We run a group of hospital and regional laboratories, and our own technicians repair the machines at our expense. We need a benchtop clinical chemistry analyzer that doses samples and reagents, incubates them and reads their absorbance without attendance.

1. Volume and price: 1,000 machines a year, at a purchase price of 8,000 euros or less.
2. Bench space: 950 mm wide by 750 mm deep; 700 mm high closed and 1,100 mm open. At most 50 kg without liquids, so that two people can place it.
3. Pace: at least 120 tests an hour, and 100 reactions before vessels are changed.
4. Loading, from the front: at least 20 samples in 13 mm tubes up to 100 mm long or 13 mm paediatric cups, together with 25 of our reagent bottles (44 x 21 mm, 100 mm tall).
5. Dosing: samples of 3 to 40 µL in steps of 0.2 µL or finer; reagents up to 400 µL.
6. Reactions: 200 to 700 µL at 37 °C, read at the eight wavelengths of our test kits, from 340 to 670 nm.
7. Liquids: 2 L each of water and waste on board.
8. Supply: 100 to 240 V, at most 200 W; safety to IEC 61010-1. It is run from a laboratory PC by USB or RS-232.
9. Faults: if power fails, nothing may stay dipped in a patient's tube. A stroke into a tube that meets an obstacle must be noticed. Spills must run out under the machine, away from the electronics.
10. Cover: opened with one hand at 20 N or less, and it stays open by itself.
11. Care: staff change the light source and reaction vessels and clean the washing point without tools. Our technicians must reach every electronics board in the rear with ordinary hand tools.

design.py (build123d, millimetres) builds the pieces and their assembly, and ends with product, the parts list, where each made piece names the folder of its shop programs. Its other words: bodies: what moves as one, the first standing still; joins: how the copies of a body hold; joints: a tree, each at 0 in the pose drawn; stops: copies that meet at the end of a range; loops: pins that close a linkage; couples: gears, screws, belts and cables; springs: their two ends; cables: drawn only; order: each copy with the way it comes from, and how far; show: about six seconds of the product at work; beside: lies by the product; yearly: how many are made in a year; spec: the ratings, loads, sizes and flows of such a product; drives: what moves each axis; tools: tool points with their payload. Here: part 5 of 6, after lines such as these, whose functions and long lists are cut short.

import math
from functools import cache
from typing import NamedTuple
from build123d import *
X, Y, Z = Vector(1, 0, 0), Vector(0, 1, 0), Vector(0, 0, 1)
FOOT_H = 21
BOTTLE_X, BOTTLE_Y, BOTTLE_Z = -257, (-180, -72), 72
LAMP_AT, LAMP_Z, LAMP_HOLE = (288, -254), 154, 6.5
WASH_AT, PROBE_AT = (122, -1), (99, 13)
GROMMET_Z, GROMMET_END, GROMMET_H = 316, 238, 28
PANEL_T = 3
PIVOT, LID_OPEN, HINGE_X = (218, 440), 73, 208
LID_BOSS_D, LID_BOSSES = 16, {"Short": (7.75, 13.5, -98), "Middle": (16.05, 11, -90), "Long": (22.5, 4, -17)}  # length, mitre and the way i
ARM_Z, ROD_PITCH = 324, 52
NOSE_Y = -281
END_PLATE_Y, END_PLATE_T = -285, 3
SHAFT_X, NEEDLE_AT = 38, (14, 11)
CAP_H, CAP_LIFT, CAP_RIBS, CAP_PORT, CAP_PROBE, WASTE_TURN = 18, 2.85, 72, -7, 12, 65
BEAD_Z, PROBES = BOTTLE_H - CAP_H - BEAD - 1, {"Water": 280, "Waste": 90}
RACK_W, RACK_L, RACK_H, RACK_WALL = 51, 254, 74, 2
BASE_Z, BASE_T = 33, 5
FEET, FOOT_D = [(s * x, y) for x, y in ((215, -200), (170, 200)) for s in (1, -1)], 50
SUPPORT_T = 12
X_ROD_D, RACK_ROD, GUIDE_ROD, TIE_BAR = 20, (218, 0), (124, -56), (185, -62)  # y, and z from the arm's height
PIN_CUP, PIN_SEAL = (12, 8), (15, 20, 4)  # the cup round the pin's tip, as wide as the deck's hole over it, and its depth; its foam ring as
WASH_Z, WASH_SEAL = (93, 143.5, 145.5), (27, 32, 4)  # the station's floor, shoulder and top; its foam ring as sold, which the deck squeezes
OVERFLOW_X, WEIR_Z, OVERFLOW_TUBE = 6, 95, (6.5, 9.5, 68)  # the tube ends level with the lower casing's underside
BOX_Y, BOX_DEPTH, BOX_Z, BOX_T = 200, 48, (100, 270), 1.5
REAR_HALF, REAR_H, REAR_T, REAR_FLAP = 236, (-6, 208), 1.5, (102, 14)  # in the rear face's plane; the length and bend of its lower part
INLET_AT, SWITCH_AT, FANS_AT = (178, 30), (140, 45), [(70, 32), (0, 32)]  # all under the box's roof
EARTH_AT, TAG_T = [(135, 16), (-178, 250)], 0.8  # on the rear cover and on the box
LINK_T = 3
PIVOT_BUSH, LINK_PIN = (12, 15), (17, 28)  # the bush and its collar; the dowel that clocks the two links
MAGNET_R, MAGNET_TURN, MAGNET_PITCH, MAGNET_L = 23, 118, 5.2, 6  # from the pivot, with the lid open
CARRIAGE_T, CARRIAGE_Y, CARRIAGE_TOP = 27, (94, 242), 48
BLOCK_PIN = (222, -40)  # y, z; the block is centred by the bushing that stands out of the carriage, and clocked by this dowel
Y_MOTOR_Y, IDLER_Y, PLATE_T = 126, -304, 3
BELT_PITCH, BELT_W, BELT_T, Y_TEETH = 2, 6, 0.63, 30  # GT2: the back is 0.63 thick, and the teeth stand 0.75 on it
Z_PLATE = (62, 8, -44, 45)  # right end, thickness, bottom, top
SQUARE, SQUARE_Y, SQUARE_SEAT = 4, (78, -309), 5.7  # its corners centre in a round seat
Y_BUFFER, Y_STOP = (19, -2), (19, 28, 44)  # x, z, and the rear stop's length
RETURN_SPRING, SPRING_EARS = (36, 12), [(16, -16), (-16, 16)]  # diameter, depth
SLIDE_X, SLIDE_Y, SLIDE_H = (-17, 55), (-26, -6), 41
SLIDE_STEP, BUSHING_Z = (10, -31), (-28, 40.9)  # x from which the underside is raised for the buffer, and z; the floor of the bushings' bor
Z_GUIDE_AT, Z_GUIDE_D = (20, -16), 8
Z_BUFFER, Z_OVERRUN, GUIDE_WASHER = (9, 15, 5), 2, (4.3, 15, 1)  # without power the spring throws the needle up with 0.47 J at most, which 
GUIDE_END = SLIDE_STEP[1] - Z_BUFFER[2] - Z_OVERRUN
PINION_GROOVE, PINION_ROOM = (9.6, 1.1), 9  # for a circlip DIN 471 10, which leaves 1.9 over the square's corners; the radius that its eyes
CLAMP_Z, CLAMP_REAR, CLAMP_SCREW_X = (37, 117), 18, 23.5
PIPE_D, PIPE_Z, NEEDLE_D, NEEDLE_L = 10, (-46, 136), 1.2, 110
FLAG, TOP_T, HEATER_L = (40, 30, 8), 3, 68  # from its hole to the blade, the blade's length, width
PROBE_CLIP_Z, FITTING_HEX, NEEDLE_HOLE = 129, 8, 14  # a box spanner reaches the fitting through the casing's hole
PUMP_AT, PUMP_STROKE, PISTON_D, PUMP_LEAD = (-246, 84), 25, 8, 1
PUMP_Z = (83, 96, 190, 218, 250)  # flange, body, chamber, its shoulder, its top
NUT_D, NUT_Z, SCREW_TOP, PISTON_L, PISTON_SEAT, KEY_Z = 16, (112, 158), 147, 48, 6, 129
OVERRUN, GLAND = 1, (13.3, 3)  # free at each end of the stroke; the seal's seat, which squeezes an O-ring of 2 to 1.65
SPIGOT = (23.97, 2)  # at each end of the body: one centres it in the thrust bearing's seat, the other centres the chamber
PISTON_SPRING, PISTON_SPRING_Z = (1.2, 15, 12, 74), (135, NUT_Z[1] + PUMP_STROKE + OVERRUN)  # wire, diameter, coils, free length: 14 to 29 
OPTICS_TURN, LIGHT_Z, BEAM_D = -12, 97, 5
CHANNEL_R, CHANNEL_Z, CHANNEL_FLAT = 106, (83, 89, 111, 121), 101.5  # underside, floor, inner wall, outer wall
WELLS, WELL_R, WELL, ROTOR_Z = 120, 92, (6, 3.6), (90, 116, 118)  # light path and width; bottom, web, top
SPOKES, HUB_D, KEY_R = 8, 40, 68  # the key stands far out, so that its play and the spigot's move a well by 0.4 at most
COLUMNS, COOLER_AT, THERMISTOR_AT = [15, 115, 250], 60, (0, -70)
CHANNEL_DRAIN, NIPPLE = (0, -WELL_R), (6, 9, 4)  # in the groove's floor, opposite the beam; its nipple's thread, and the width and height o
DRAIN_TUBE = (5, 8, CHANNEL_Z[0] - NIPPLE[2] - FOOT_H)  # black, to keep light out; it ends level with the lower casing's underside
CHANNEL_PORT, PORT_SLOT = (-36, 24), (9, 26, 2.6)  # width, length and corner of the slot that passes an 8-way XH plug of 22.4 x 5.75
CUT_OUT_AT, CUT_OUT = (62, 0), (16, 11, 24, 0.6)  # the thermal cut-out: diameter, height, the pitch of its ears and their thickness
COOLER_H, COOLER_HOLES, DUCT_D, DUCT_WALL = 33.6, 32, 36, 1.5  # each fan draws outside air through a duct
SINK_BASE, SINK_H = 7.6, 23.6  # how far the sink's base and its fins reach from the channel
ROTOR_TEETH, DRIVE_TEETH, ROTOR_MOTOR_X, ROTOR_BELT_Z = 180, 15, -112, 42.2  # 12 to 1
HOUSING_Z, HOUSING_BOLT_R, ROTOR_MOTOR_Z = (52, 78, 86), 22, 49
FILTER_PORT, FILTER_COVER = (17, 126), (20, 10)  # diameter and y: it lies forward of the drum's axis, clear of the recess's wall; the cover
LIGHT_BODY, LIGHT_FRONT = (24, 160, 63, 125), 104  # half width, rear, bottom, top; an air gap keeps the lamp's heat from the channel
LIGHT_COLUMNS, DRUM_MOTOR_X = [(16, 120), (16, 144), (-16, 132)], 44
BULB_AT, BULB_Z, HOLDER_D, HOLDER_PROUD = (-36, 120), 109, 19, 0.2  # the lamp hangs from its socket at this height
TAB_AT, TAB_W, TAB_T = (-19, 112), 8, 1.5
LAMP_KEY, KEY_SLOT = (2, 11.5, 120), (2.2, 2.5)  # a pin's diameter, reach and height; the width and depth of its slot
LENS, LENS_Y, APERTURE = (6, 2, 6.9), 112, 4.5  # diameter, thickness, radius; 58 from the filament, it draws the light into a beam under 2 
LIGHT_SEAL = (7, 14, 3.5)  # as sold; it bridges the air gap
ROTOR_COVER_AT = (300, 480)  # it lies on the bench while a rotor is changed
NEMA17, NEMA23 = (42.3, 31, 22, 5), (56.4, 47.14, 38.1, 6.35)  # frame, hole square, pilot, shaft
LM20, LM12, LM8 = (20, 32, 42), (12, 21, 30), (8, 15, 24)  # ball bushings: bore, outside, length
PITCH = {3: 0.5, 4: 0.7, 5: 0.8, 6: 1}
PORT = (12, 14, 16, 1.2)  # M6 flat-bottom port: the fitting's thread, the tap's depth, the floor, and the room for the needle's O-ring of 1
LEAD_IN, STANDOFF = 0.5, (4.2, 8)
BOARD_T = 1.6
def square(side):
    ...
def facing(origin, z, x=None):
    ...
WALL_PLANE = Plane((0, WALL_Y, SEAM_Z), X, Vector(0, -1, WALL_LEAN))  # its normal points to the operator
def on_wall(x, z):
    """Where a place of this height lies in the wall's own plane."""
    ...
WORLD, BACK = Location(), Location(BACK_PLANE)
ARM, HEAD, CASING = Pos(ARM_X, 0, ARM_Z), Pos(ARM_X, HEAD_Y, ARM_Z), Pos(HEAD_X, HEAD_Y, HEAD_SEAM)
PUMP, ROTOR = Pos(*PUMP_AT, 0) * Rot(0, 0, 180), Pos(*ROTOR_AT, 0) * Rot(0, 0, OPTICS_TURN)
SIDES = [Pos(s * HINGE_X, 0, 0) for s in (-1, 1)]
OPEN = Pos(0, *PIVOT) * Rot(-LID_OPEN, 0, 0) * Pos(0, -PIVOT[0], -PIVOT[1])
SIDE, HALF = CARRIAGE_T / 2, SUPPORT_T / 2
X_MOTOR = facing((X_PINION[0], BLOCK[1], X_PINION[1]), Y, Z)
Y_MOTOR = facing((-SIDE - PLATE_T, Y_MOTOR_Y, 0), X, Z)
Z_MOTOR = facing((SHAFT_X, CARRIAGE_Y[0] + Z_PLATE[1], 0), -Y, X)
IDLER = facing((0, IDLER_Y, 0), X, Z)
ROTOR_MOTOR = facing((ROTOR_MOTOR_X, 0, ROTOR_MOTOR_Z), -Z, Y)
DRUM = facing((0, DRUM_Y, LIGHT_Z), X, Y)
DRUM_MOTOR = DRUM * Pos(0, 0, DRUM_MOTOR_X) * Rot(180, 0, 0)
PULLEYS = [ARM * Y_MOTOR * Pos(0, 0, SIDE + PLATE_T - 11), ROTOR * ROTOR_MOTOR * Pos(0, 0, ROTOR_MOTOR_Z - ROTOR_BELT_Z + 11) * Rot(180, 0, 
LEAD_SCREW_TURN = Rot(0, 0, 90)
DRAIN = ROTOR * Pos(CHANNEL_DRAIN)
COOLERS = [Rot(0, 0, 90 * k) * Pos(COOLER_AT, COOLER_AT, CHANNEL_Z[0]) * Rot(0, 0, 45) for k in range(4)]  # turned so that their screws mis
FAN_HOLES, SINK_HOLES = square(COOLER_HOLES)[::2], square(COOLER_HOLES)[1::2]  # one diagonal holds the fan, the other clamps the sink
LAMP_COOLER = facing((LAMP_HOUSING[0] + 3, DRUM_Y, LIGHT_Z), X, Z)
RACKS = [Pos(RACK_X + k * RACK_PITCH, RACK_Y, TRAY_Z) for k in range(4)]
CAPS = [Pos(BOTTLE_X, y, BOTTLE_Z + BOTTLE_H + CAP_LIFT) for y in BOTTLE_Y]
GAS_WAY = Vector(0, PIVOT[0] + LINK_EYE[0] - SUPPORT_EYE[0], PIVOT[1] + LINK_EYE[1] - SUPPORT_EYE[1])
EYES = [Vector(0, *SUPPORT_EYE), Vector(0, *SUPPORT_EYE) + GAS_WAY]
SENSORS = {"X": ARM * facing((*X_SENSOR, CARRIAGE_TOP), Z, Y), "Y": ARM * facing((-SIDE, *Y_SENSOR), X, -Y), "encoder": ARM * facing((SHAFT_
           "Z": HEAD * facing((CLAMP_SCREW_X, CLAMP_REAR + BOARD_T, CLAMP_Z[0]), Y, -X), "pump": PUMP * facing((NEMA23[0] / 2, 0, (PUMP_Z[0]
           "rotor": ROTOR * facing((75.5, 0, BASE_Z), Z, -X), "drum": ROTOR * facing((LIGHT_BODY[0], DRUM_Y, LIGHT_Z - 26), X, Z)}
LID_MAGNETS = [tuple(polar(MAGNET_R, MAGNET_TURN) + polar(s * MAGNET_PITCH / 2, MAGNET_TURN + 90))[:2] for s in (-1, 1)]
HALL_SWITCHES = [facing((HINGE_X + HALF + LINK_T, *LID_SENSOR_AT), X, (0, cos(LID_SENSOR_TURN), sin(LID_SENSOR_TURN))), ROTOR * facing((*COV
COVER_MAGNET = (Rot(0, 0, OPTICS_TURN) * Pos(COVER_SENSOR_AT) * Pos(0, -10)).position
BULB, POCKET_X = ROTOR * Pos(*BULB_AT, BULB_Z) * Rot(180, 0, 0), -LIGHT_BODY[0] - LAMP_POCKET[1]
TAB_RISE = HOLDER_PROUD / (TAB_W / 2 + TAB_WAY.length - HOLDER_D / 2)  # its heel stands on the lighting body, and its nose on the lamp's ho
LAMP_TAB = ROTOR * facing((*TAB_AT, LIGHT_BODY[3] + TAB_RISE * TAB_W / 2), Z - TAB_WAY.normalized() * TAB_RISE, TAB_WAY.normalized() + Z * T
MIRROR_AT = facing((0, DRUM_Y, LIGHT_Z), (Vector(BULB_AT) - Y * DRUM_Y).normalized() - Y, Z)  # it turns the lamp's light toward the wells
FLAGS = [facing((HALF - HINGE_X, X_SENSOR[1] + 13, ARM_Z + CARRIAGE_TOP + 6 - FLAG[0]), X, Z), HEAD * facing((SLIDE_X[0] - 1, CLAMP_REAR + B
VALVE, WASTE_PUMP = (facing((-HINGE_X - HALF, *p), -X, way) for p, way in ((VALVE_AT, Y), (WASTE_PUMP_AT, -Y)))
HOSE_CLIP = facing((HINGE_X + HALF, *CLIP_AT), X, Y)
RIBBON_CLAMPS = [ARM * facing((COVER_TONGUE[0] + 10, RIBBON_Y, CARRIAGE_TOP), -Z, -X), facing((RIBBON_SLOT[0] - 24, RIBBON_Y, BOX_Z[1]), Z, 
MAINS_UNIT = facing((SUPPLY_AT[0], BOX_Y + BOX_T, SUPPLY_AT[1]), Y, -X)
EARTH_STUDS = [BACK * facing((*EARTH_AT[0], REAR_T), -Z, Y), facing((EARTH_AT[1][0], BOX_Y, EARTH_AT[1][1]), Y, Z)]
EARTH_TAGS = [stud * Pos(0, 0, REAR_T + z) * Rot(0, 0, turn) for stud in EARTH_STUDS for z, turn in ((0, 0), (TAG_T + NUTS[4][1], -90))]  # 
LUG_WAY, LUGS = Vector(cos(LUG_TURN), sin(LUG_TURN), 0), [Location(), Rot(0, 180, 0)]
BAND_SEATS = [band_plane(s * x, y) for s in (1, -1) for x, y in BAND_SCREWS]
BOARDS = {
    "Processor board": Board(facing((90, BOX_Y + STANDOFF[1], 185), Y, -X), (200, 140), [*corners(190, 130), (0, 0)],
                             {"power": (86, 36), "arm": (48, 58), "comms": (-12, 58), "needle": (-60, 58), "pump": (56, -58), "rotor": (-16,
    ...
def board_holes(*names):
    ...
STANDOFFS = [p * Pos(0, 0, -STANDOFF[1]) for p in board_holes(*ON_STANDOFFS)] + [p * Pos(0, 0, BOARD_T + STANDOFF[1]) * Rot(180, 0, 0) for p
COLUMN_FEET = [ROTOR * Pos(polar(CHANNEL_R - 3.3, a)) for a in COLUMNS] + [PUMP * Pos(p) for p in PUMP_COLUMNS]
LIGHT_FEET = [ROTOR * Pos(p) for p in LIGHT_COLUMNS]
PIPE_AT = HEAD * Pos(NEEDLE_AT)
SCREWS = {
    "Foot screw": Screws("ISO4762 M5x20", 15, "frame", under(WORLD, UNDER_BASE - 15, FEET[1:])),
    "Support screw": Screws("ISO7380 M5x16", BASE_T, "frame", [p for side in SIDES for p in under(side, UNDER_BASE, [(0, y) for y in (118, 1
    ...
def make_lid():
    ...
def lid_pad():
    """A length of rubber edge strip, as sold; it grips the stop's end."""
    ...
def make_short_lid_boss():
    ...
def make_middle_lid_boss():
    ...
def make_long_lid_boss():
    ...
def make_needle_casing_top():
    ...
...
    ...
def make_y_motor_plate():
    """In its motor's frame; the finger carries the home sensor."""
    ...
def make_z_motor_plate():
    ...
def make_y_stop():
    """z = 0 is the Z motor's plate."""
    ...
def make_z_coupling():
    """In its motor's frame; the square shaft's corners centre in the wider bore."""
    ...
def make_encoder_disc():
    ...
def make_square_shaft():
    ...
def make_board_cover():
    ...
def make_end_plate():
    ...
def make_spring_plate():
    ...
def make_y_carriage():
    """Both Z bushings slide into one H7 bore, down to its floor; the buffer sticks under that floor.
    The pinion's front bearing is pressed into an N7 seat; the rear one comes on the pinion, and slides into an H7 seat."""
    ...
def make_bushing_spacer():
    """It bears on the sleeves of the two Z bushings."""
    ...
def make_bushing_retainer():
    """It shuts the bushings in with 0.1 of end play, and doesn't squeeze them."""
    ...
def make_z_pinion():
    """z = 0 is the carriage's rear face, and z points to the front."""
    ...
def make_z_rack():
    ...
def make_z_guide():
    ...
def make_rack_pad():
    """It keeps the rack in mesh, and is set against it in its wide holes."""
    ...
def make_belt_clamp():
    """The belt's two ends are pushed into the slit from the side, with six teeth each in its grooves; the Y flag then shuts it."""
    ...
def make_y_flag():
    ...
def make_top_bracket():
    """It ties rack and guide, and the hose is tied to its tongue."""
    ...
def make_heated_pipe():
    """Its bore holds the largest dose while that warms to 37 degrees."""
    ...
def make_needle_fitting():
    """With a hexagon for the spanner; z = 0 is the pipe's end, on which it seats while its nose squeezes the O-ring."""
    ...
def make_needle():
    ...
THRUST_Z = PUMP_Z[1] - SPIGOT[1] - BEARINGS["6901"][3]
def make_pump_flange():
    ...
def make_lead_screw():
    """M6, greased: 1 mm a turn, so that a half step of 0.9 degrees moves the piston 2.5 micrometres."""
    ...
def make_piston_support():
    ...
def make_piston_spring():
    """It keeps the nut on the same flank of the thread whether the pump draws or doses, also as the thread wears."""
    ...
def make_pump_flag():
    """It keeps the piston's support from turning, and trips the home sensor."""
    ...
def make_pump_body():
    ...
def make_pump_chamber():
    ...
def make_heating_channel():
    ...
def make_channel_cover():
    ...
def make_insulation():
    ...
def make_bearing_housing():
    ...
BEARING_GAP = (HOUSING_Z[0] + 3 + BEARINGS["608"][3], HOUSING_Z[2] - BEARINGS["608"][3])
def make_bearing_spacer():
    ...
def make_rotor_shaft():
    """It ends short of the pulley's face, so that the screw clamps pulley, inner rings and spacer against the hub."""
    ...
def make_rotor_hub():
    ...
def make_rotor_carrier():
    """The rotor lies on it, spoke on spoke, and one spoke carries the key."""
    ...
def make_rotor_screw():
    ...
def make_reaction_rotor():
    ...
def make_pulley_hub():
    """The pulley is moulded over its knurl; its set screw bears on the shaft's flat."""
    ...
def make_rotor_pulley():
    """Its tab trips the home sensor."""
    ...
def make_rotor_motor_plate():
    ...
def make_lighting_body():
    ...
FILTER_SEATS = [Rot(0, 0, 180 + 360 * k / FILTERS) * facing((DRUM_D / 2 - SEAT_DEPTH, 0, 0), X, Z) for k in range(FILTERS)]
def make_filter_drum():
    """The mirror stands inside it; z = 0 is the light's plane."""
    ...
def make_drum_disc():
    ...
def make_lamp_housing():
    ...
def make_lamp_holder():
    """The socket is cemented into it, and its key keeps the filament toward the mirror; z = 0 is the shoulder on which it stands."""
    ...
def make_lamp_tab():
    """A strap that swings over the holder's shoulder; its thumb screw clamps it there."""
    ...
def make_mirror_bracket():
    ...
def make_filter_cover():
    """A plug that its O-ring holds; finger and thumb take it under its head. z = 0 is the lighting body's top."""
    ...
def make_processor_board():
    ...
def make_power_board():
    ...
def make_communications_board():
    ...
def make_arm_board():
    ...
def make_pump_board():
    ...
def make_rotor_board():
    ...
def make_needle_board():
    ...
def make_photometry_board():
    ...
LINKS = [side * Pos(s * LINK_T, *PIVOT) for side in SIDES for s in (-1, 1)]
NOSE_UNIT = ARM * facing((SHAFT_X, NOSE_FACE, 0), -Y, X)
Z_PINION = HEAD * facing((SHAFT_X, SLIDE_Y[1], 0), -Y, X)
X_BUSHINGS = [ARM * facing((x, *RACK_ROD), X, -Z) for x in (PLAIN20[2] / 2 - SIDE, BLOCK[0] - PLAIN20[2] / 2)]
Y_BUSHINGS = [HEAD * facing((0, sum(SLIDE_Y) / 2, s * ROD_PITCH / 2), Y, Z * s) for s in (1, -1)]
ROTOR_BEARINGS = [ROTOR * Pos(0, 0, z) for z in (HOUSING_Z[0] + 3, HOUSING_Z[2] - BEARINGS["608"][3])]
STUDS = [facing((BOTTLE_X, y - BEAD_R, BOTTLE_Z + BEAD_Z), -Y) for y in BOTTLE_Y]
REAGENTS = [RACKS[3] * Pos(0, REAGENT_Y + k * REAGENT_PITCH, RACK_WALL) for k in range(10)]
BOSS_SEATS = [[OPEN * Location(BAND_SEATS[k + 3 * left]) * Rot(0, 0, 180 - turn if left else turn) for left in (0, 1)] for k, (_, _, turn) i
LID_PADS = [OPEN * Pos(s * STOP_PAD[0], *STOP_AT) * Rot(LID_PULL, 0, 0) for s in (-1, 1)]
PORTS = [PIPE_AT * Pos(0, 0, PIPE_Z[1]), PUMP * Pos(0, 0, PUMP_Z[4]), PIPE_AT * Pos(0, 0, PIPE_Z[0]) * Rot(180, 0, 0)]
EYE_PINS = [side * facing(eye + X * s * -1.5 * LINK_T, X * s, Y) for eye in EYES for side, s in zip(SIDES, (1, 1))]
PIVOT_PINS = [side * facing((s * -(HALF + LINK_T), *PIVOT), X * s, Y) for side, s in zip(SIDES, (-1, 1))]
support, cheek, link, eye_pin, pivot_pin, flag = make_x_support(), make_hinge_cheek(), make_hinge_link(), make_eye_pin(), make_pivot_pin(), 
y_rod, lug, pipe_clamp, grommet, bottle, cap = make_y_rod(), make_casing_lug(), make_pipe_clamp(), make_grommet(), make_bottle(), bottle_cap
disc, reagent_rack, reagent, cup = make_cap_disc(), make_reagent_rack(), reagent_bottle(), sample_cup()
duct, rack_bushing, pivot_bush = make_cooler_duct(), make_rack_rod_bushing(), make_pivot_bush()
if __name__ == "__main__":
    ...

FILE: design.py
    assembly = Compound(children=[
        make_lower_casing(),  # Lower casing-1
        make_upper_casing(),  # Upper casing-1
        Location(WALL_PLANE) * make_front_casing(),  # Front casing-1
        *[Location(WALL_PLANE) * Pos(on_wall(0, GROMMET_Z)) * Rot(0, 0, a) * grommet for a in (0, 180)],  # Grommet
        *[place * Pos(0, 0, -PANEL_T) * sleeve(4, 5, 4, -4) for place in fitted("Front casing screw")],  # Wall insert
        *[place * sleeve(4, 5, 8, -8) for place in [p * Pos(0, 0, -SCREWS[name].grip) for name in ("Deck screw", "Post screw") for p in fitted(name)]],  # Post insert
        Pos(*LAMP_AT, LAMP_Z) * led(),  # Front light-1
        Pos(*LAMP_AT, LAMP_Z) * sleeve(4.7, LAMP_HOLE + 0.4, 5, 1),  # Light sleeve-1
        *[Pos(p) * foot() for p in FEET[1:]],  # Foot
        Pos(FEET[0]) * levelling_foot(),  # Levelling foot-1
        Pos(*FEET[0], FOOT_H - 1) * sleeve(5.3, 10, 1),  # Foot washer-1
        Pos(*FEET[0], FOOT_H - 1) * Rot(180, 0, 0) * nut(5),  # Foot nut-1
        make_base_plate(),  # Base plate-1
        *[side * support for side in SIDES],  # X support
        facing((0, RACK_ROD[0], ARM_Z + RACK_ROD[1]), X, -Y) * make_x_rack_rod(),  # X rack rod-1
        facing((0, GUIDE_ROD[0], ARM_Z + GUIDE_ROD[1]), X) * make_x_guide_rod(),  # X guide rod-1
        facing((0, TIE_BAR[0], ARM_Z + TIE_BAR[1]), X) * make_tie_bar(),  # Tie bar-1
        make_rack_tray(),  # Rack tray-1
        make_sensing_plate(),  # Sensing plate-1
        Pos(WASH_AT) * make_wash_station(),  # Wash station-1
        Pos(*WASH_AT, WASH_Z[1]) * sleeve(*WASH_SEAL),  # Wash seal-1
        Pos(WASH_AT) * Pos(OVERFLOW_X, 0, FOOT_H) * sleeve(*OVERFLOW_TUBE),  # Overflow tube-1
        Pos(WASH_AT) * make_wash_cup(),  # Wash cup-1
        Pos(PROBE_AT) * make_adjustment_pin(),  # Adjustment pin-1
        Pos(*PROBE_AT, WASH_Z[1]) * sleeve(*PIN_SEAL),  # Pin seal-1
        *[place * flag for place in FLAGS],  # Flag
        *[place * photosensor() for place in SENSORS.values()],  # Photosensor
        *[place * hall_switch() for place in HALL_SWITCHES],  # Hall switch
        HOSE_CLIP * hose_clip(),  # Hose clip-1
        VALVE * valve(),  # Valve-1
        WASTE_PUMP * waste_pump(),  # Waste pump-1
        make_electronics_box(),  # Electronics box-1
        MAINS_UNIT * mains_unit(),  # Mains unit-1
        *[place * Pos(0, 0, BOX_T) * clinch_nut() for place in far_side("Box screw")],  # Box nut
        *[place * sleeve(0, 4, 12) for place in EARTH_STUDS],  # Earth stud
        *[place * earth_tag() for place in EARTH_TAGS],  # Earth tag
        *[place * Pos(0, 0, TAG_T) * nut(4) for place in EARTH_TAGS[::2]],  # Earth nut
        *[place * Pos(0, 0, TAG_T) * lock_nut(4) for place in EARTH_TAGS[1::2]],  # Earth lock nut
        BACK * make_rear_cover(),  # Rear cover-1
        BACK * Pos(*INLET_AT, REAR_T) * mains_inlet(),  # Mains inlet-1
        BACK * Pos(*SWITCH_AT, REAR_T) * rocker_switch(),  # Mains switch-1
        *[BACK * Pos(p) * case_fan() for p in FANS_AT],  # Case fan
        *[place * lock_nut(4) for place in far_side("Fan screw")],  # Fan nut
        *[place * sleeve(3, *STANDOFF) for place in STANDOFFS],  # Standoff
        BOARDS["Processor board"].place * make_processor_board(),  # Processor board-1
        BOARDS["Power board"].place * make_power_board(),  # Power board-1
        BOARDS["Communications board"].place * make_communications_board(),  # Communications board-1
        BOARDS["Arm board"].place * make_arm_board(),  # Arm board-1
        BOARDS["Pump board"].place * make_pump_board(),  # Pump board-1
        BOARDS["Rotor board"].place * make_rotor_board(),  # Rotor board-1
        BOARDS["Needle board"].place * make_needle_board(),  # Needle board-1
        BOARDS["Photometry board"].place * make_photometry_board(),  # Photometry board-1

        OPEN * make_lid(),  # Lid-1
        *[place * lid_pad() for place in LID_PADS],  # Lid pad
        *[place * make_short_lid_boss() for place in BOSS_SEATS[0]],  # Short lid boss
        *[place * make_middle_lid_boss() for place in BOSS_SEATS[1]],  # Middle lid boss
        *[place * make_long_lid_boss() for place in BOSS_SEATS[2]],  # Long lid boss
        OPEN * make_lid_band(),  # Lid band-1
        *[OPEN * Location(seat) * Rot(180, 0, 0) * sleeve(4, 5, 6, -6) for seat in BAND_SEATS],  # Lid insert
        OPEN * SIDES[0] * make_left_blade(),  # Left blade-1
        OPEN * SIDES[1] * make_right_blade(),  # Right blade-1
        *[place * link for place in LINKS],  # Hinge link
        *[place * lock_nut(4) for place in far_side("Link screw")],  # Link nut
        *[place * lock_nut(5) for place in far_side("Pad screw")],  # Pad nut
        *[LINKS[3] * facing((-LINK_T / 2, *p), X) * sleeve(0, 4, MAGNET_L) for p in LID_MAGNETS],  # Lid magnet
        *[side * Pos(s * (HALF + LINK_T / 2), 0, 0) * cheek for side in SIDES for s in (-1, 1)],  # Hinge cheek
        *[place * lock_nut(5) for place in far_side("Cheek screw")],  # Cheek nut
        *[place * pivot_pin for place in PIVOT_PINS],  # Pivot pin
        *[side * facing((0, *PIVOT), X) * pivot_bush for side in SIDES],  # Pivot bush
        *[side * Pos(0, *PIVOT) * facing((-5, *LINK_PIN), X) * sleeve(0, 4, 10) for side in SIDES],  # Link dowel
        *[place * Pos(0, 0, SUPPORT_T + 2 * LINK_T + 0.07) * clip(6, 12, 0.7, 5.2) for place in PIVOT_PINS],  # Pivot clip
        *[place * Pos(0, 0, -1.5 * (k < 2)) * eye_pin for k, place in enumerate(EYE_PINS)],  # Eye pin
        *[place * Pos(0, 0, 2 * LINK_T) * sleeve(6.4, 12, 1.5) for place in EYE_PINS[:2]],  # Eye washer
        *[place * Pos(0, 0, 3 * LINK_T + 0.07 - 1.5 * (k < 2)) * clip(5, 11, 0.7, 4.2) for k, place in enumerate(EYE_PINS)],  # Eye clip
        *[side * facing(EYES[0], GAS_WAY, X) * gas_spring(False) for side in SIDES],  # Gas spring rod
        *[side * facing(EYES[1], -GAS_WAY, X) * gas_spring(True) for side in SIDES],  # Gas spring tube

        ARM * make_x_carriage(),  # X carriage-1
        ARM * make_x_motor_block(),  # X motor block-1
        ARM * facing((SIDE - 7, *BLOCK_PIN), X) * sleeve(0, 4, 12),  # Block dowel-1
        *[place * rack_bushing for place in X_BUSHINGS],  # Rack rod bushing
        ARM * facing((0, *GUIDE_ROD), X) * bushing(LM20, CARRIAGE_T, (30.3, 1.3)),  # Guide rod bushing-1
        *[ARM * facing((s * SIDE, *GUIDE_ROD), X * s, -Z) * clip(30.3, 38, 1.2, 4) for s in (-1, 1)],  # Guide rod circlip
        ARM * X_MOTOR * stepper_23(),  # X motor-1
        ARM * X_MOTOR * motor_shaft(NEMA23[3], 40, 32),  # X motor shaft-1
        ARM * X_MOTOR * make_x_pinion(),  # X pinion-1
        *[ARM * facing((0, END_PLATE_Y, s * ROD_PITCH / 2), Y) * y_rod for s in (1, -1)],  # Y rod
        ARM * Y_MOTOR * make_y_motor_plate(),  # Y motor plate-1
        ARM * Y_MOTOR * stepper_17(),  # Y motor-1
        ARM * Y_MOTOR * motor_shaft(NEMA17[3], 32, 22),  # Y motor shaft-1
        PULLEYS[0] * pulley(Y_TEETH, 16),  # Y pulley-1
        ARM * facing((0, 0, 0), X, Y) * belt((IDLER_Y, Y_TEETH), (Y_MOTOR_Y, Y_TEETH)),  # Y belt-1
        ARM * IDLER * Pos(0, 0, -11) * pulley(Y_TEETH),  # Return pulley-1
        ARM * IDLER * sleeve(5.1, 10, 10, -5),  # Return pulley bearing-1
        ARM * IDLER * sleeve(5.2, 8, 9, -14),  # Return pulley spacer-1
        ARM * IDLER * Pos(0, 0, 5) * lock_nut(5),  # Return pulley nut-1
        ARM * make_end_plate(),  # End plate-1
        ARM * make_z_motor_plate(),  # Z motor plate-1
        ARM * facing((Y_STOP[0], CARRIAGE_Y[0], Y_STOP[1]), -Y) * make_y_stop(),  # Y stop-1
        ARM * facing((Y_BUFFER[0], END_PLATE_Y, Y_BUFFER[1]), Y) * sleeve(0, 8, 3),  # Y buffer-1
        ARM * Z_MOTOR * stepper_17(),  # Z motor-1
        ARM * Z_MOTOR * motor_shaft(NEMA17[3], 32, 22),  # Z motor shaft-1
        ARM * Z_MOTOR * make_z_coupling(),  # Z coupling-1
        ARM * Z_MOTOR * Pos(0, 0, Z_PLATE[1] + 5) * make_encoder_disc(),  # Encoder disc-1
        ARM * facing((SHAFT_X, SQUARE_Y[0], 0), -Y, X) * make_square_shaft(),  # Square shaft-1
        NOSE_UNIT * return_spring(),  # Return spring-1
        NOSE_UNIT * spring_arbor(),  # Return spring arbor-1
        NOSE_UNIT * Pos(0, 0, RETURN_SPRING[1]) * make_spring_plate(),  # Spring plate-1
        ARM * Pos(0, NOSE_Y, 0) * make_spring_cover(),  # Spring cover-1
        *[place * Pos(0, 0, -END_PLATE_T) * sleeve(3, 4, 6, -6) for place in fitted("Spring cover screw")],  # Cover insert
        ARM * make_board_cover(),  # Board cover-1
        *[place * ribbon_clamp() for place in RIBBON_CLAMPS],  # Ribbon clamp

        HEAD * make_y_carriage(),  # Y carriage-1
        *[place * bushing(LM12, SLIDE_Y[1] - SLIDE_Y[0], (20, 1.3)) for place in Y_BUSHINGS],  # Y bushing
        *[place * Pos(0, 0, z) * clip(20, 25.4, 1.2, 3) for place in Y_BUSHINGS for z in (-11.2, 10)],  # Y circlip
        *[HEAD * Pos(*Z_GUIDE_AT, z) * bushing(LM8) for z in (BUSHING_Z[1] - LM8[2] / 2, BUSHING_Z[0] + LM8[2] / 2)],  # Z bushing
        HEAD * Pos(Z_GUIDE_AT) * make_bushing_spacer(),  # Bushing spacer-1
        HEAD * make_bushing_retainer(),  # Bushing retainer-1
        HEAD * Pos(*Z_GUIDE_AT, SLIDE_STEP[1] - Z_BUFFER[2]) * sleeve(*Z_BUFFER),  # Z buffer-1
        *[Z_PINION * Pos(0, 0, z) * bearing("6800", True) for z in (0, 15)],  # Pinion bearing
        *[Z_PINION * Pos(0, 0, z) * bearing("6800", False) for z in (0, 15)],  # Pinion bearing ring
        Z_PINION * make_z_pinion(),  # Z pinion-1
        Z_PINION * Pos(0, 0, 20.07) * Rot(0, 0, 180) * clip(PINION_GROOVE[0], 13.2, 1, 2),  # Pinion clip-1
        HEAD * make_rack_pad(),  # Rack pad-1
        HEAD * make_belt_clamp(),  # Belt clamp-1
        HEAD * make_y_flag(),  # Y flag-1
        *[CASING * place * lug for place in LUGS],  # Casing lug
        CASING * make_needle_casing_top(),  # Needle casing top-1
        CASING * make_needle_casing_bottom(),  # Needle casing bottom-1
        HEAD * Pos(Z_GUIDE_AT) * make_z_guide(),  # Z guide-1
        HEAD * Pos(*Z_GUIDE_AT, GUIDE_END - GUIDE_WASHER[2]) * sleeve(*GUIDE_WASHER),  # Guide washer-1
        HEAD * make_z_rack(),  # Z rack-1
        HEAD * make_top_bracket(),  # Top bracket-1
        HEAD * hose_tie(),  # Hose tie-1
        *[HEAD * Pos(0, 0, z) * pipe_clamp for z in CLAMP_Z],  # Pipe clamp
        PIPE_AT * make_heated_pipe(),  # Heated pipe-1
        PIPE_AT * Pos(0, 0, PROBE_CLIP_Z - 3) * Rot(0, 0, -90) * clip(PIPE_D, PIPE_D + 1, 6, 7),  # Probe clip-1
        *[PIPE_AT * Pos(0, 0, z - 6) * sleeve(PIPE_D + 0.04, PIPE_D + 1, HEATER_L, -HEATER_L) for z in CLAMP_Z],  # Heater
        PIPE_AT * Pos(0, 0, PIPE_Z[0]) * make_needle_fitting(),  # Needle fitting-1
        PIPE_AT * Pos(0, 0, PIPE_Z[0] - 4) * make_needle(),  # Needle-1
        *[place * tube_fitting() for place in PORTS[:2]],  # Tube fitting
        *[place * Pos(0, 0, -PORT[2]) * ferrule() for place in PORTS[:2]],  # Ferrule
        PORTS[2] * Pos(0, 0, PORT[3] / 2 - PORT[2]) * o_ring(2, 1.5),  # Port O-ring-1

        *[place * Pos(0, 0, BASE_Z) * column(CHANNEL_Z[0] - BASE_Z) for place in COLUMN_FEET],  # Column
        PUMP * make_pump_flange(),  # Pump flange-1
        PUMP * Pos(0, 0, PUMP_Z[0]) * stepper_23(),  # Pump motor-1
        PUMP * LEAD_SCREW_TURN * Pos(0, 0, PUMP_Z[0]) * motor_shaft(NEMA23[3], 40, 21),  # Pump motor shaft-1
        PUMP * Pos(0, 0, THRUST_Z) * bearing("6901", True),  # Thrust bearing-1
        PUMP * Pos(0, 0, THRUST_Z) * bearing("6901", False),  # Thrust bearing ring-1
        PUMP * make_lead_screw(),  # Lead screw-1
        PUMP * make_piston_support(),  # Piston support-1
        PUMP * sleeve(0, PISTON_D, PISTON_L, NUT_Z[1] - PISTON_SEAT),  # Piston-1
        PUMP * Pos(0, 0, PISTON_SPRING_Z[0]) * make_piston_spring(),  # Piston spring-1
        PUMP * make_pump_flag(),  # Pump flag-1
        PUMP * make_pump_body(),  # Pump body-1
        PUMP * sleeve(PISTON_D, 10, GLAND[1], PUMP_Z[2] + SPIGOT[1]),  # Piston seal-1
        PUMP * Pos(0, 0, PUMP_Z[2] + SPIGOT[1] + GLAND[1] / 2) * o_ring(10, 2),  # Seal O-ring-1
        PUMP * make_pump_chamber(),  # Pump chamber-1

        ROTOR * make_heating_channel(),  # Heating channel-1
        ROTOR * make_channel_cover(),  # Channel cover-1
        ROTOR * make_insulation(),  # Insulation-1
        *[ROTOR * place * peltier() for place in COOLERS],  # Peltier cell
        *[ROTOR * place * cooler(0.6) for place in COOLERS],  # Cooler
        *[place * disc_spring() for place in fitted("Cooler screw")],  # Cooler spring
        *[ROTOR * place * cooler_fan() for place in [*COOLERS, LAMP_COOLER]],  # Cooler fan
        *[ROTOR * place * Pos(0, 0, -COOLER_H) * duct for place in COOLERS],  # Cooler duct
        ROTOR * Pos(THERMISTOR_AT) * sleeve(0, 3, 10, CHANNEL_Z[1] - 10),  # Thermistor-1
        DRAIN * Pos(0, 0, CHANNEL_Z[0]) * drain_nipple(),  # Drain nipple-1
        DRAIN * Pos(0, 0, FOOT_H) * sleeve(*DRAIN_TUBE),  # Drain tube-1
        ROTOR * Pos(*CUT_OUT_AT, CHANNEL_Z[0]) * cut_out(),  # Thermal cut-out-1
        ROTOR * Pos(*CHANNEL_PORT, CHANNEL_Z[0]) * harness_plug(),  # Harness plug-1
        ROTOR * make_bearing_housing(),  # Bearing housing-1
        ROTOR * make_bearing_spacer(),  # Bearing spacer-1
        ROTOR * sleeve(8.2, 12, BEARING_GAP[1] - BEARING_GAP[0], BEARING_GAP[0]),  # Inner spacer-1
        *[place * bearing("608", True) for place in ROTOR_BEARINGS],  # Rotor bearing
        *[place * bearing("608", False) for place in ROTOR_BEARINGS],  # Rotor bearing ring
        ROTOR * make_rotor_shaft(),  # Rotor shaft-1
        ROTOR * make_rotor_hub(),  # Rotor hub-1
        ROTOR * make_rotor_carrier(),  # Rotor carrier-1
        ROTOR * Pos(KEY_R, 0, ROTOR_Z[1] - 2) * sleeve(0, 3, 4),  # Rotor key-1
        ROTOR * make_reaction_rotor(),  # Reaction rotor-1
        ROTOR * make_rotor_screw(),  # Rotor screw-1
        ROTOR * make_rotor_pulley(),  # Rotor pulley-1
        ROTOR * make_pulley_hub(),  # Pulley hub-1

        ROTOR * sleeve(4.3, 12, 1, ROTOR_BELT_Z - 5.2),  # Rotor pulley washer-1
        ROTOR * Pos(0, 0, ROTOR_BELT_Z - 5.7) * sleeve(4.3, 9, 0.5),  # Rotor lock washer-1
        ROTOR * Pos(0, 0, ROTOR_BELT_Z) * belt((ROTOR_MOTOR_X, DRIVE_TEETH), (0, ROTOR_TEETH)),  # Rotor belt-1
        ROTOR * ROTOR_MOTOR * make_rotor_motor_plate(),  # Rotor motor plate-1
        *[place * sleeve(4.3, 8, ROTOR_MOTOR_Z - BASE_Z - PLATE_T, BASE_Z - ROTOR_MOTOR_Z) for place in fitted("Rotor plate screw")],  # Rotor plate spacer
        ROTOR * ROTOR_MOTOR * stepper_17(),  # Rotor motor-1
        ROTOR * ROTOR_MOTOR * motor_shaft(NEMA17[3], 32, 22),  # Rotor motor shaft-1
        PULLEYS[1] * pulley(DRIVE_TEETH, 14),  # Drive pulley-1
        *[place * sleeve(3.2, 6, 3, -3) for place in board_holes("Photometry board")],  # Board spacer
        BOARDS["Photometry board"].place * Pos(*BOARDS["Photometry board"].plugs["photodiode"], BOARD_T) * photodiode(),  # Photodiode-1
        *[place * Pos(0, 0, BASE_Z) * column(LIGHT_BODY[2] - BASE_Z) for place in LIGHT_FEET],  # Short column
        ROTOR * make_lighting_body(),  # Lighting body-1
        ROTOR * facing((0, LENS_Y, LIGHT_Z), -Y) * lens(),  # Lens-1
        ROTOR * facing((0, LIGHT_FRONT, LIGHT_Z), -Y) * sleeve(*LIGHT_SEAL),  # Light seal-1
        ROTOR * DRUM * make_filter_drum(),  # Filter drum-1
        *[ROTOR * DRUM * seat * filter_holder() for seat in FILTER_SEATS[:-1]],  # Filter
        ROTOR * DRUM * FILTER_SEATS[-1] * filter_holder(),  # Filter blank-1
        ROTOR * DRUM * Pos(0, 0, LIGHT_BODY[0] + 5) * make_drum_disc(),  # Drum disc-1
        ROTOR * DRUM * Pos(0, 0, 0.5 - LIGHT_BODY[0]) * bearing("6805", True),  # Drum bearing-1
        ROTOR * DRUM * Pos(0, 0, 0.5 - LIGHT_BODY[0]) * bearing("6805", False),  # Drum bearing ring-1
        ROTOR * DRUM_MOTOR * stepper_23(),  # Drum motor-1
        ROTOR * DRUM_MOTOR * motor_shaft(NEMA23[3], 40, 21),  # Drum motor shaft-1
        *[place * sleeve(4.3, 7, DRUM_MOTOR_X - LIGHT_BODY[0], LIGHT_BODY[0] - DRUM_MOTOR_X - 5) for place in fitted("Drum motor screw")],  # Drum motor spacer
        ROTOR * make_lamp_housing(),  # Lamp housing-1
        ROTOR * LAMP_COOLER * cooler(0),  # Lamp cooler-1
        ROTOR * make_mirror_bracket(),  # Mirror bracket-1
        ROTOR * MIRROR_AT * mirror_glass(),  # Mirror-1
        ROTOR * Pos(*BULB_AT, BULB_Z) * make_lamp_holder(),  # Lamp holder-1
        ROTOR * Pos(BULB_AT) * facing((0, *LAMP_KEY[1:]), -Y) * sleeve(0, LAMP_KEY[0], 6),  # Lamp key-1
        BULB * lamp_socket(),  # Lamp socket-1
        BULB * halogen_lamp(),  # Lamp-1
        LAMP_TAB * make_lamp_tab(),  # Lamp tab-1
        ROTOR * Pos(*TAB_AT, LIGHT_BODY[3] + TAB_T + TAB_RISE * (TAB_W / 2 + 3)) * thumb_screw(),  # Thumb screw-1
        ROTOR * Pos(0, FILTER_PORT[1], LIGHT_BODY[3]) * make_filter_cover(),  # Filter cover-1
        ROTOR * Pos(0, FILTER_PORT[1], LIGHT_BODY[3] - 2.5) * o_ring(FILTER_PORT[0] - 3, 1.5),  # Filter cover O-ring-1
        Pos(ROTOR_COVER_AT) * make_rotor_cover(),  # Rotor cover-1
        Pos(ROTOR_COVER_AT) * Pos(COVER_MAGNET + Z * 1.5) * sleeve(0, 4, 5),  # Cover magnet-1

        *[Pos(BOTTLE_X, y, BOTTLE_Z) * bottle for y in BOTTLE_Y],  # Bottle
        *[place * cap for place in CAPS],  # Bottle cap
        *[place * cap_liner() for place in CAPS],  # Cap liner
        CAPS[0] * Pos(CAP_PROBE, 0, 0) * level_probe(PROBES["Water"]),  # Water probe-1
        CAPS[1] * Pos(CAP_PROBE, 0, 0) * level_probe(PROBES["Waste"]),  # Waste probe-1
        STUDS[0] * marker_stud(),  # Water stud-1
        STUDS[1] * marker_stud(),  # Waste stud-1
        CAPS[0] * Pos(CAP_PORT, 0, 0) * dip_tube(),  # Dip tube-1
        CAPS[0] * disc,  # Water cap disc-1
        CAPS[1] * disc,  # Waste cap disc-1
        CAPS[0] * Pos(CAP_PORT, 0, 0) * cap_grommet(),  # Cap grommet-1
        CAPS[1] * Pos(CAP_PORT, 0, 0) * waste_coupling(),  # Waste coupling-1
        CAPS[1] * Pos(CAP_PORT, 0, -2) * Rot(180, 0, 0) * nut(8),  # Coupling nut-1
        *[RACKS[k] * reagent_rack for k in (0, 1, 3)],  # Reagent rack
        RACKS[2] * make_sample_rack(),  # Sample rack-1
        *[RACKS[2] * Pos(x, y, RACK_H) * cup for x, y in SAMPLE_PLACES],  # Sample cup
        *[place * reagent for place in REAGENTS[:3]],  # Blue reagent
        REAGENTS[3] * reagent,  # White reagent-1
        *[place * reagent for place in REAGENTS[4:7]],  # Yellow reagent
        REAGENTS[7] * reagent,  # Pink reagent-1
        *[place * reagent for place in REAGENTS[8:]],  # Red reagent

        *[place * screw("Foot screw") for place in fitted("Foot screw")],  # Foot screw
        *[place * screw("Support screw") for place in fitted("Support screw")],  # Support screw
        *[place * screw("Tie screw") for place in fitted("Tie screw")],  # Tie screw
        *[place * screw("X rod screw") for place in fitted("X rod screw")],  # X rod screw
        *[place * screw("Cheek screw") for place in fitted("Cheek screw")],  # Cheek screw
        *[place * screw("Link screw") for place in fitted("Link screw")],  # Link screw
        *[place * screw("Pad screw") for place in fitted("Pad screw")],  # Pad screw
        *[place * screw("Band screw") for place in fitted("Band screw")],  # Band screw
        *[place * screw("Tower screw") for place in fitted("Tower screw")],  # Tower screw
        *[place * screw("Deck screw") for place in fitted("Deck screw")],  # Deck screw
        *[place * screw("Post screw") for place in fitted("Post screw")],  # Post screw
        *[place * screw("Front casing screw") for place in fitted("Front casing screw")],  # Front casing screw
        *[place * screw("Rear cover screw") for place in fitted("Rear cover screw")],  # Rear cover screw
        *[place * screw("Fan screw") for place in fitted("Fan screw")],  # Fan screw
        *[place * screw("Tray screw") for place in fitted("Tray screw")],  # Tray screw
        *[place * screw("Wash station screw") for place in fitted("Wash station screw")],  # Wash station screw
        *[place * screw("Column screw") for place in fitted("Column screw")],  # Column screw
        *[place * screw("Box screw") for place in fitted("Box screw")],  # Box screw
        *[place * screw("Mains unit screw") for place in fitted("Mains unit screw")],  # Mains unit screw
        *[place * screw("Board screw") for place in fitted("Board screw")],  # Board screw
        *[place * screw("Valve screw") for place in fitted("Valve screw")],  # Valve screw
        *[place * screw("Waste pump screw") for place in fitted("Waste pump screw")],  # Waste pump screw
        *[place * screw("Hose clip screw") for place in fitted("Hose clip screw")],  # Hose clip screw
        *[place * screw("X flag screw") for place in fitted("X flag screw")],  # X flag screw
        *[place * screw("Sensor screw") for place in fitted("Sensor screw")],  # Sensor screw
        *[place * screw("Block screw") for place in fitted("Block screw")],  # Block screw
        *[place * screw("X motor screw") for place in fitted("X motor screw")],  # X motor screw
        *[place * screw("X pinion screw") for place in fitted("X pinion screw")],  # X pinion screw
        *[place * screw("Y rod screw") for place in fitted("Y rod screw")],  # Y rod screw
        *[place * screw("Y motor screw") for place in fitted("Y motor screw")],  # Y motor screw
        *[place * screw("Y plate screw") for place in fitted("Y plate screw")],  # Y plate screw
        *[place * screw("Y pulley screw") for place in fitted("Y pulley screw")],  # Y pulley screw
        *[place * screw("Z plate screw") for place in fitted("Z plate screw")],  # Z plate screw
        *[place * screw("Y stop screw") for place in fitted("Y stop screw")],  # Y stop screw
        *[place * screw("Z motor screw") for place in fitted("Z motor screw")],  # Z motor screw
        *[place * screw("Coupling screw") for place in fitted("Coupling screw")],  # Coupling screw
        *[place * screw("Arbor screw") for place in fitted("Arbor screw")],  # Arbor screw
        *[place * screw("Arm sensor screw") for place in fitted("Arm sensor screw")],  # Arm sensor screw
        *[place * screw("Board cover screw") for place in fitted("Board cover screw")],  # Board cover screw
        *[place * screw("Arm board screw") for place in fitted("Arm board screw")],  # Arm board screw
        *[place * screw("End plate screw") for place in fitted("End plate screw")],  # End plate screw
        *[place * screw("Idler screw") for place in fitted("Idler screw")],  # Idler screw
        *[place * screw("Spring plate screw") for place in fitted("Spring plate screw")],  # Spring plate screw
        *[place * screw("Spring cover screw") for place in fitted("Spring cover screw")],  # Spring cover screw
        *[place * screw("Belt clamp screw") for place in fitted("Belt clamp screw")],  # Belt clamp screw
        *[place * screw("Y flag screw") for place in fitted("Y flag screw")],  # Y flag screw
        *[place * screw("Z flag screw") for place in fitted("Z flag screw")],  # Z flag screw
        *[place * screw("Rack pad screw") for place in fitted("Rack pad screw")],  # Rack pad screw
        *[place * screw("Retainer screw") for place in fitted("Retainer screw")],  # Retainer screw
        *[place * screw("Lug screw") for place in fitted("Lug screw")],  # Lug screw
        *[place * screw("Needle casing screw") for place in fitted("Needle casing screw")],  # Needle casing screw
        *[place * screw("Guide screw") for place in fitted("Guide screw")],  # Guide screw
        *[place * screw("Guide stop screw") for place in fitted("Guide stop screw")],  # Guide stop screw
        *[place * screw("Z rack screw") for place in fitted("Z rack screw")],  # Z rack screw
        *[place * screw("Lower clamp screw") for place in fitted("Lower clamp screw")],  # Lower clamp screw
        *[place * screw("Upper clamp screw") for place in fitted("Upper clamp screw")],  # Upper clamp screw
        *[place * screw("Pump motor screw") for place in fitted("Pump motor screw")],  # Pump motor screw
        *[place * screw("Pump body screw") for place in fitted("Pump body screw")],  # Pump body screw
        *[place * screw("Chamber screw") for place in fitted("Chamber screw")],  # Chamber screw
        *[place * screw("Lead screw set screw") for place in fitted("Lead screw set screw")],  # Lead screw set screw
        *[place * screw("Housing screw") for place in fitted("Housing screw")],  # Housing screw
        *[place * screw("Cooler screw") for place in fitted("Cooler screw")],  # Cooler screw
        *[place * screw("Cooler fan screw") for place in fitted("Cooler fan screw")],  # Cooler fan screw
        *[place * screw("Cut-out screw") for place in fitted("Cut-out screw")],  # Cut-out screw
        *[place * screw("Channel cover screw") for place in fitted("Channel cover screw")],  # Channel cover screw
        *[place * screw("Photometry board screw") for place in fitted("Photometry board screw")],  # Photometry board screw
        *[place * screw("Rotor motor screw") for place in fitted("Rotor motor screw")],  # Rotor motor screw
        *[place * screw("Rotor plate screw") for place in fitted("Rotor plate screw")],  # Rotor plate screw
        *[place * screw("Drive pulley screw") for place in fitted("Drive pulley screw")],  # Drive pulley screw
        *[place * screw("Rotor pulley screw") for place in fitted("Rotor pulley screw")],  # Rotor pulley screw
        *[place * screw("Pulley hub screw") for place in fitted("Pulley hub screw")],  # Pulley hub screw
        *[place * screw("Rotor hub screw") for place in fitted("Rotor hub screw")],  # Rotor hub screw
        *[place * screw("Carrier screw") for place in fitted("Carrier screw")],  # Carrier screw
        *[place * screw("Drum motor screw") for place in fitted("Drum motor screw")],  # Drum motor screw
        *[place * screw("Drum screw") for place in fitted("Drum screw")],  # Drum screw
        *[place * screw("Lamp housing screw") for place in fitted("Lamp housing screw")],  # Lamp housing screw
        *[place * screw("Lamp fan screw") for place in fitted("Lamp fan screw")],  # Lamp fan screw
        *[place * screw("Mirror screw") for place in fitted("Mirror screw")],  # Mirror screw
    ])


# ---- Pieces
ALUMINIUM, GALVANISED, STAINLESS, TURNED, BRASS = "aluminium 6061-T6", "galvanised steel DX51D", "stainless steel 304", "stainless steel 303", "brass C360"
SHAFTING, ACETAL, CREAM = "hardened shaft steel", "acetal (POM)", "#e9e0c8 plastic"
LIQUIDS = {"Water": "#1f62c8", "Waste": "#e0284a"}
MADE = {
    ("PP V0", CREAM): ["Lower casing", "Upper casing"],
    ("ABS", CREAM): ["Front casing", "Needle casing top", "Needle casing bottom", "Spring cover", "Rack tray", "Rotor cover"],
    ("ABS", "black plastic"): ["Reagent rack", "Sample rack", "Cooler duct"],
    ("acrylic", "#3c4258 clear"): ["Lid"],
    ("acrylic", "clear"): ["Reaction rotor", "Pump chamber", *(f"{kind} lid boss" for kind in LID_BOSSES)],
    ("HDPE", "white plastic"): ["Bottle"],
    ("PP", CREAM): ["Wash station", "Wash cup"],
    ("rubber EPDM", "black rubber"): ["Grommet"],
    ("foam", "white foam"): ["Insulation"],
    (ACETAL, "black plastic"): ["Pump body", "Filter cover", "Rotor pulley"],
    (ACETAL, "white plastic"): ["Rack pad", "Pipe clamp", "Y stop"],
    (ALUMINIUM, "aluminium"): ["X support", "Tie bar", "X carriage", "X motor block", "Z motor plate", "Y carriage", "Bushing spacer", "Pump flange", "Bearing housing", "Bearing spacer", "Rotor hub", "Pulley hub"],
    (ALUMINIUM, "black anodised aluminium"): ["Heating channel", "Channel cover", "Rotor carrier", "Lighting body", "Filter drum", "Lamp housing", "Lamp holder"],
    ("mild steel S235", "zinc steel"): ["Base plate"],
    (GALVANISED, "zinc steel"): ["Electronics box", "Rear cover", "Y motor plate", "Rotor motor plate", "Board cover"],
    ("structural steel S355", "zinc steel"): ["Casing lug"],
    (STAINLESS, "stainless steel"): ["Hinge cheek", "Hinge link", "Left blade", "Right blade", "Lid band", "Sensing plate", "End plate", "Spring plate", "Top bracket", "Flag", "Y flag",
                                     "Encoder disc", "Drum disc", "Pump flag", "Square shaft", "Mirror bracket", "Lamp tab", "Bushing retainer"],
    (TURNED, "stainless steel"): ["Pivot pin", "Eye pin", "Adjustment pin", "X pinion", "Z coupling", "Lead screw", "Rotor screw"],
    ("stainless steel 316", "stainless steel"): ["Heated pipe", "Needle fitting", "Needle"],
    ("steel C45", "bright steel"): ["X rack rod"],
    (SHAFTING, "bright steel"): ["X guide rod", "Y rod", "Z guide", "Rotor shaft"],
    (BRASS, "brass"): ["Z pinion", "Z rack", "Belt clamp", "Piston support"],
    ("phosphor bronze", "bronze"): ["Rack rod bushing", "Pivot bush"],
    (STAINLESS, "bright steel"): ["Piston spring"],
    ("FR4", "green plastic"): list(BOARDS),
}


def tapped(d, start, end, male=False, fine=0):
    return {"male": male, "d": d, "pitch": fine or PITCH[d], "from": list(start), "to": list(end)}


def unit(name, finish, material, grams, *threads, **more):
    return {"bought": name, "finish": finish, "material": material, "grams": grams, **({"threads": list(threads)} if threads else {}), **more}


def motor(name, size, what, grams, *threads):
    label, shaft = f"two-phase stepper motor size {size}, 1.8 degrees, {what}", {17: 8, 23: 16}[size]
    return {name: unit(label, "dark grey paint", "steel", grams - shaft, *threads), f"{name} shaft": unit(label, "bright steel", "steel", shaft)}


def ball_bearing(name, size):
    return {name: {"bought": f"BEARING {size}"}, f"{name} ring": {"bought": f"BEARING {size}"}}


def spacer_threads(length):
    return tapped(4, (0, 0, 0), (0, 0, 10)), tapped(4, (0, 0, length), (0, 0, length + 6), True)


FACE_THREADS = [tapped(3, (x, y, 0), (x, y, -5.5)) for x, y in square(NEMA17[1])]
SINK_THREADS = [tapped(3, (x, y, -SINK_H), (x, y, 8 - SINK_H)) for x, y in FAN_HOLES]
BOUGHT = {
    **{name: {"bought": s.size} for name, s in SCREWS.items()},
    **{name: {"bought": SCREWS[name].size, "finish": "stainless steel"} for name in ("Deck screw", "Tower screw", "Front casing screw", "Needle casing screw", "Band screw", "Pad screw", "Link screw")},
    **{name: {"bought": size} for name, size in {
        "Wall insert": "INSERT M4x4", "Post insert": "INSERT M4x8", "Lid insert": "INSERT M4x6", "Cover insert": "INSERT M3x6", "Standoff": "STANDOFF M3x8", "Link nut": "ISO10511 M4", "Cheek nut": "ISO7040 M5",
        "Pad nut": "ISO7040 M5", "Box nut": "CLINCH M3", "Earth stud": "STUD M4x12", "Earth nut": "ISO4032 M4", "Earth lock nut": "ISO10511 M4", "Foot nut": "ISO4032 M5", "Foot washer": "ISO7089 M5",
        "Return pulley nut": "ISO7040 M5", "Fan nut": "ISO10511 M4", "Pivot clip": "DIN6799 6", "Eye clip": "DIN6799 5", "Rotor key": "ISO2338 3x4",
        "Block dowel": "ISO2338 4x12", "Link dowel": "ISO2338 4x10", "Lamp key": "ISO2338 2x6", "Rotor lock washer": "DIN137 M4",
        "Lid magnet": "MAGNET 4x6", "Cover magnet": "MAGNET 4x5", "Front light": "LED 5", "Mains switch": "SWITCH rocker"}.items()},
    **motor("X motor", 23, "1.4 A, 0.55 N m, shaft 6.35 x 32", 470), **motor("Pump motor", 23, "1.4 A, 0.55 N m, shaft 6.35 x 21", 470), **motor("Drum motor", 23, "1.4 A, 0.55 N m, shaft 6.35 x 21", 470),
    **motor("Y motor", 17, "1 A, 0.26 N m", 220, *FACE_THREADS), **motor("Z motor", 17, "1 A, 0.26 N m", 220, *FACE_THREADS), **motor("Rotor motor", 17, "1 A, 0.26 N m", 220, *FACE_THREADS),
    **ball_bearing("Pinion bearing", "6800"), **ball_bearing("Rotor bearing", "608"), **ball_bearing("Thrust bearing", "6901"), **ball_bearing("Drum bearing", "6805"),
    "Guide rod bushing": unit("linear ball bushing LM20UU", "bright steel", "steel", 87),
    "Y bushing": unit("linear ball bushing LM12UU", "bright steel", "steel", 32),
    "Z bushing": unit("linear ball bushing LM8UU", "bright steel", "steel", 16),
    "Guide rod circlip": unit("circlip DIN 471 for a 32 mm bushing", "blackened steel", "spring steel", 3, flexible=True),
    "Y circlip": unit("circlip DIN 471 for a 21 mm bushing", "blackened steel", "spring steel", 1.5, flexible=True),
    "Pinion clip": unit("circlip DIN 471 for a 10 mm shaft", "blackened steel", "spring steel", 0.3, flexible=True),
    "Y pulley": unit("timing pulley GT2, 30 teeth, bore 5", "aluminium", "aluminium", 9, tapped(3, (2.5, 0, 3.25), (8, 0, 3.25))),
    "Drive pulley": unit("timing pulley GT2, 15 teeth, bore 5", "aluminium", "aluminium", 4, tapped(3, (2.5, 0, 3.25), (7, 0, 3.25))),
    "Return pulley": unit("idler pulley GT2, 30 teeth, on ball bearings", "aluminium", "aluminium", 6),
    "Return pulley bearing": unit("idler pulley GT2, 30 teeth, on ball bearings", "bright steel", "steel", 4),
    "Y belt": unit("open-ended toothed belt GT2, 6 wide, cut to 920", "#d8d2b0 plastic", "TPU", 8, flexible=True),
    "Rotor belt": unit("toothed belt GT2, 6 wide, 444 long", "black rubber", "rubber", 4, flexible=True),
    # Wound four turns with the needle up, it gives 72 N mm there and 107 at the bottom; the needle's weight asks 31, the idle motor and the guides about 20.
    "Return spring": unit("spiral spring in its drum, 18 N mm a turn, 7 turns at most", "bright steel", "steel", 22),
    "Return spring arbor": unit("spiral spring in its drum, 18 N mm a turn, 7 turns at most", "bright steel", "steel", 9, tapped(3, (SQUARE_SEAT / 2, 0, RETURN_SPRING[1] + 5.5), (5, 0, RETURN_SPRING[1] + 5.5))),
    # Rod downward. Damped, the lid that is let go comes to its stop at 0.7 rad/s with 0.2 J, and each side of the band takes under 11 N m of the 27 that it bears.
    "Gas spring tube": unit("gas spring 15/6, stroke 45, 300 N, oil-damped to 20 mm/s as it extends", "black paint", "steel", 55),
    "Gas spring rod": unit("gas spring 15/6, stroke 45, 300 N, oil-damped to 20 mm/s as it extends", "blackened steel", "steel", 20),
    "Column": unit("hexagon spacer M4 x 50, male and female", "nickel", "brass", 16, *spacer_threads(CHANNEL_Z[0] - BASE_Z)),
    "Short column": unit("hexagon spacer M4 x 30, male and female", "nickel", "brass", 10, *spacer_threads(LIGHT_BODY[2] - BASE_Z)),
    "Return pulley spacer": unit("spacer 5.2 x 8 x 9", "nickel", "brass", 2),
    "Rotor plate spacer": unit("spacer 4.3 x 8 x 13", "nickel", "brass", 4),
    "Drum motor spacer": unit("spacer 4.3 x 7 x 20", "nickel", "brass", 4),
    "Inner spacer": unit("spacer 8.2 x 12 x 17", "zinc steel", "steel", 8),
    "Board spacer": unit("spacer 3.2 x 6 x 3", "white plastic", "PA6", 0.1),
    "Eye washer": unit("thrust washer 6.4 x 12 x 1.5", "white plastic", "PA6", 0.2),
    "Rotor pulley washer": unit("wide washer DIN 9021 M4", "zinc steel", "steel", 0.8),
    "Guide washer": unit("wide washer 4.3 x 15 x 1", "stainless steel", "stainless steel 304", 1.3),
    "Z buffer": unit("self-adhesive buffer ring 9 x 15 x 5, 75 Shore A", "black rubber", "rubber", 0.7),
    "Y buffer": unit("self-adhesive rubber buffer 8 x 3", "black rubber", "rubber", 0.2),
    "Lid pad": unit("rubber edge strip 7 x 8 for 2 mm, cut to 14", "black rubber", "rubber EPDM", 0.8),
    "Foot": unit("rubber foot 50 x 21 with a steel washer inside", "black rubber", "rubber", 42),
    "Levelling foot": unit("levelling foot 48 x 12 with a rubber sole and a stud M5", "black rubber", "steel", 38, tapped(5, (0, 0, 12), (0, 0, BASE_Z + 2), True)),
    "Photosensor": unit("slotted photosensor 5 V with lead", "black plastic", "PC", 1.5),
    "Hall switch": unit("double unipolar Hall switch 5 V, two separate outputs, with lead", "black plastic", "PC", 1),
    "Photodiode": unit("silicon photodiode, side-looking", "black plastic", "epoxy", 0.3),
    "Thermistor": unit("NTC thermistor probe 10 k", "bright steel", "stainless steel 304", 0.5),
    "Heater": unit("polyimide foil heater 24 V 6 W with guard screen, thermistor and thermal fuse", "#c99a2e plastic", "polyimide", 1.5),
    "Probe clip": unit("tinned spring clip for a 10 mm tube, with solder tag", "tin", "phosphor bronze", 0.7, flexible=True),
    "Peltier cell": unit("Peltier cell 25 x 25, 6 V 2 A", "white plastic", "ceramic", 9),
    "Thermal cut-out": unit("bimetal thermal cut-out KSD301, opens at 50 C, 24 V 5 A", "black plastic", "bakelite", 5),
    "Cooler": unit("heat sink 40 x 40 x 20 for a Peltier cell", "black anodised aluminium", "aluminium", 42, *SINK_THREADS),
    "Lamp cooler": unit("heat sink 40 x 40 x 20 with a flat base", "black anodised aluminium", "aluminium", 42, *SINK_THREADS),
    "Cooler fan": unit("fan 40 x 40 x 10, 12 V 0.8 W", "black plastic", "PBT-GF30", 13),
    "Cooler spring": unit("disc spring washer 8 x 3.2 x 0.5, 0.7 high when free", "blackened steel", "spring steel", 0.2),
    "Harness plug": unit("slit black foam plug 10 x 27 x 6", "black foam", "foam", 0.2),
    "Case fan": unit("fan 60 x 60 x 15, 12 V 1.5 W", "black plastic", "PBT-GF30", 35),
    "Lamp": unit("halogen lamp G4, 6 V 10 W", "clear", "glass", 2),
    "Lamp socket": unit("ceramic lamp socket G4 with leads", "white plastic", "ceramic", 5),
    "Filter": unit("interference filter in a push-in silicone holder with a pull lip", "#5a3a8c plastic", "silicone", 0.4),
    "Filter blank": unit("push-in silicone blank with a pull lip", "black rubber", "silicone", 0.3),
    "Mirror": unit("first-surface mirror for ultraviolet, 10 x 8 x 1", "chrome", "glass", 0.2),
    "Lens": unit("plano-convex lens of fused silica, 6 mm, focal length 15", "clear", "glass", 0.1),
    "Overflow tube": unit("silicone tube 6.5 x 9.5, cut to 68", "white rubber", "silicone", 3),
    "Drain nipple": unit("hose nipple M6 for 5 mm tube, with sealing ring", "bright steel", "stainless steel 303", 3.5, tapped(NIPPLE[0], (0, 0, 0), (0, 0, CHANNEL_Z[1] - CHANNEL_Z[0]), True)),
    "Drain tube": unit("black silicone tube 5 x 8, cut to 58", "black rubber", "silicone", 2),
    "Wash seal": unit("closed-cell EPDM foam ring 27 x 32 x 4", "black foam", "foam", 0.3),
    "Pin seal": unit("closed-cell EPDM foam ring 15 x 20 x 4", "black foam", "foam", 0.2),
    "Light seal": unit("self-adhesive black foam ring 7 x 14 x 3.5", "black foam", "foam", 0.1),
    "Thumb screw": unit("knurled thumb screw DIN 464 M3 x 6", "bright steel", "stainless steel 303", 3.5, tapped(3, (0, 0, 0), (0, 0, -6), True)),
    "Piston": unit("ground zirconia piston 8 x 48", "white plastic", "ceramic", 15),
    "Piston seal": unit("graphite-filled PTFE slipper ring 8 x 10 x 3", "dark grey plastic", "PTFE", 0.2),  # the O-ring round it presses it on the piston
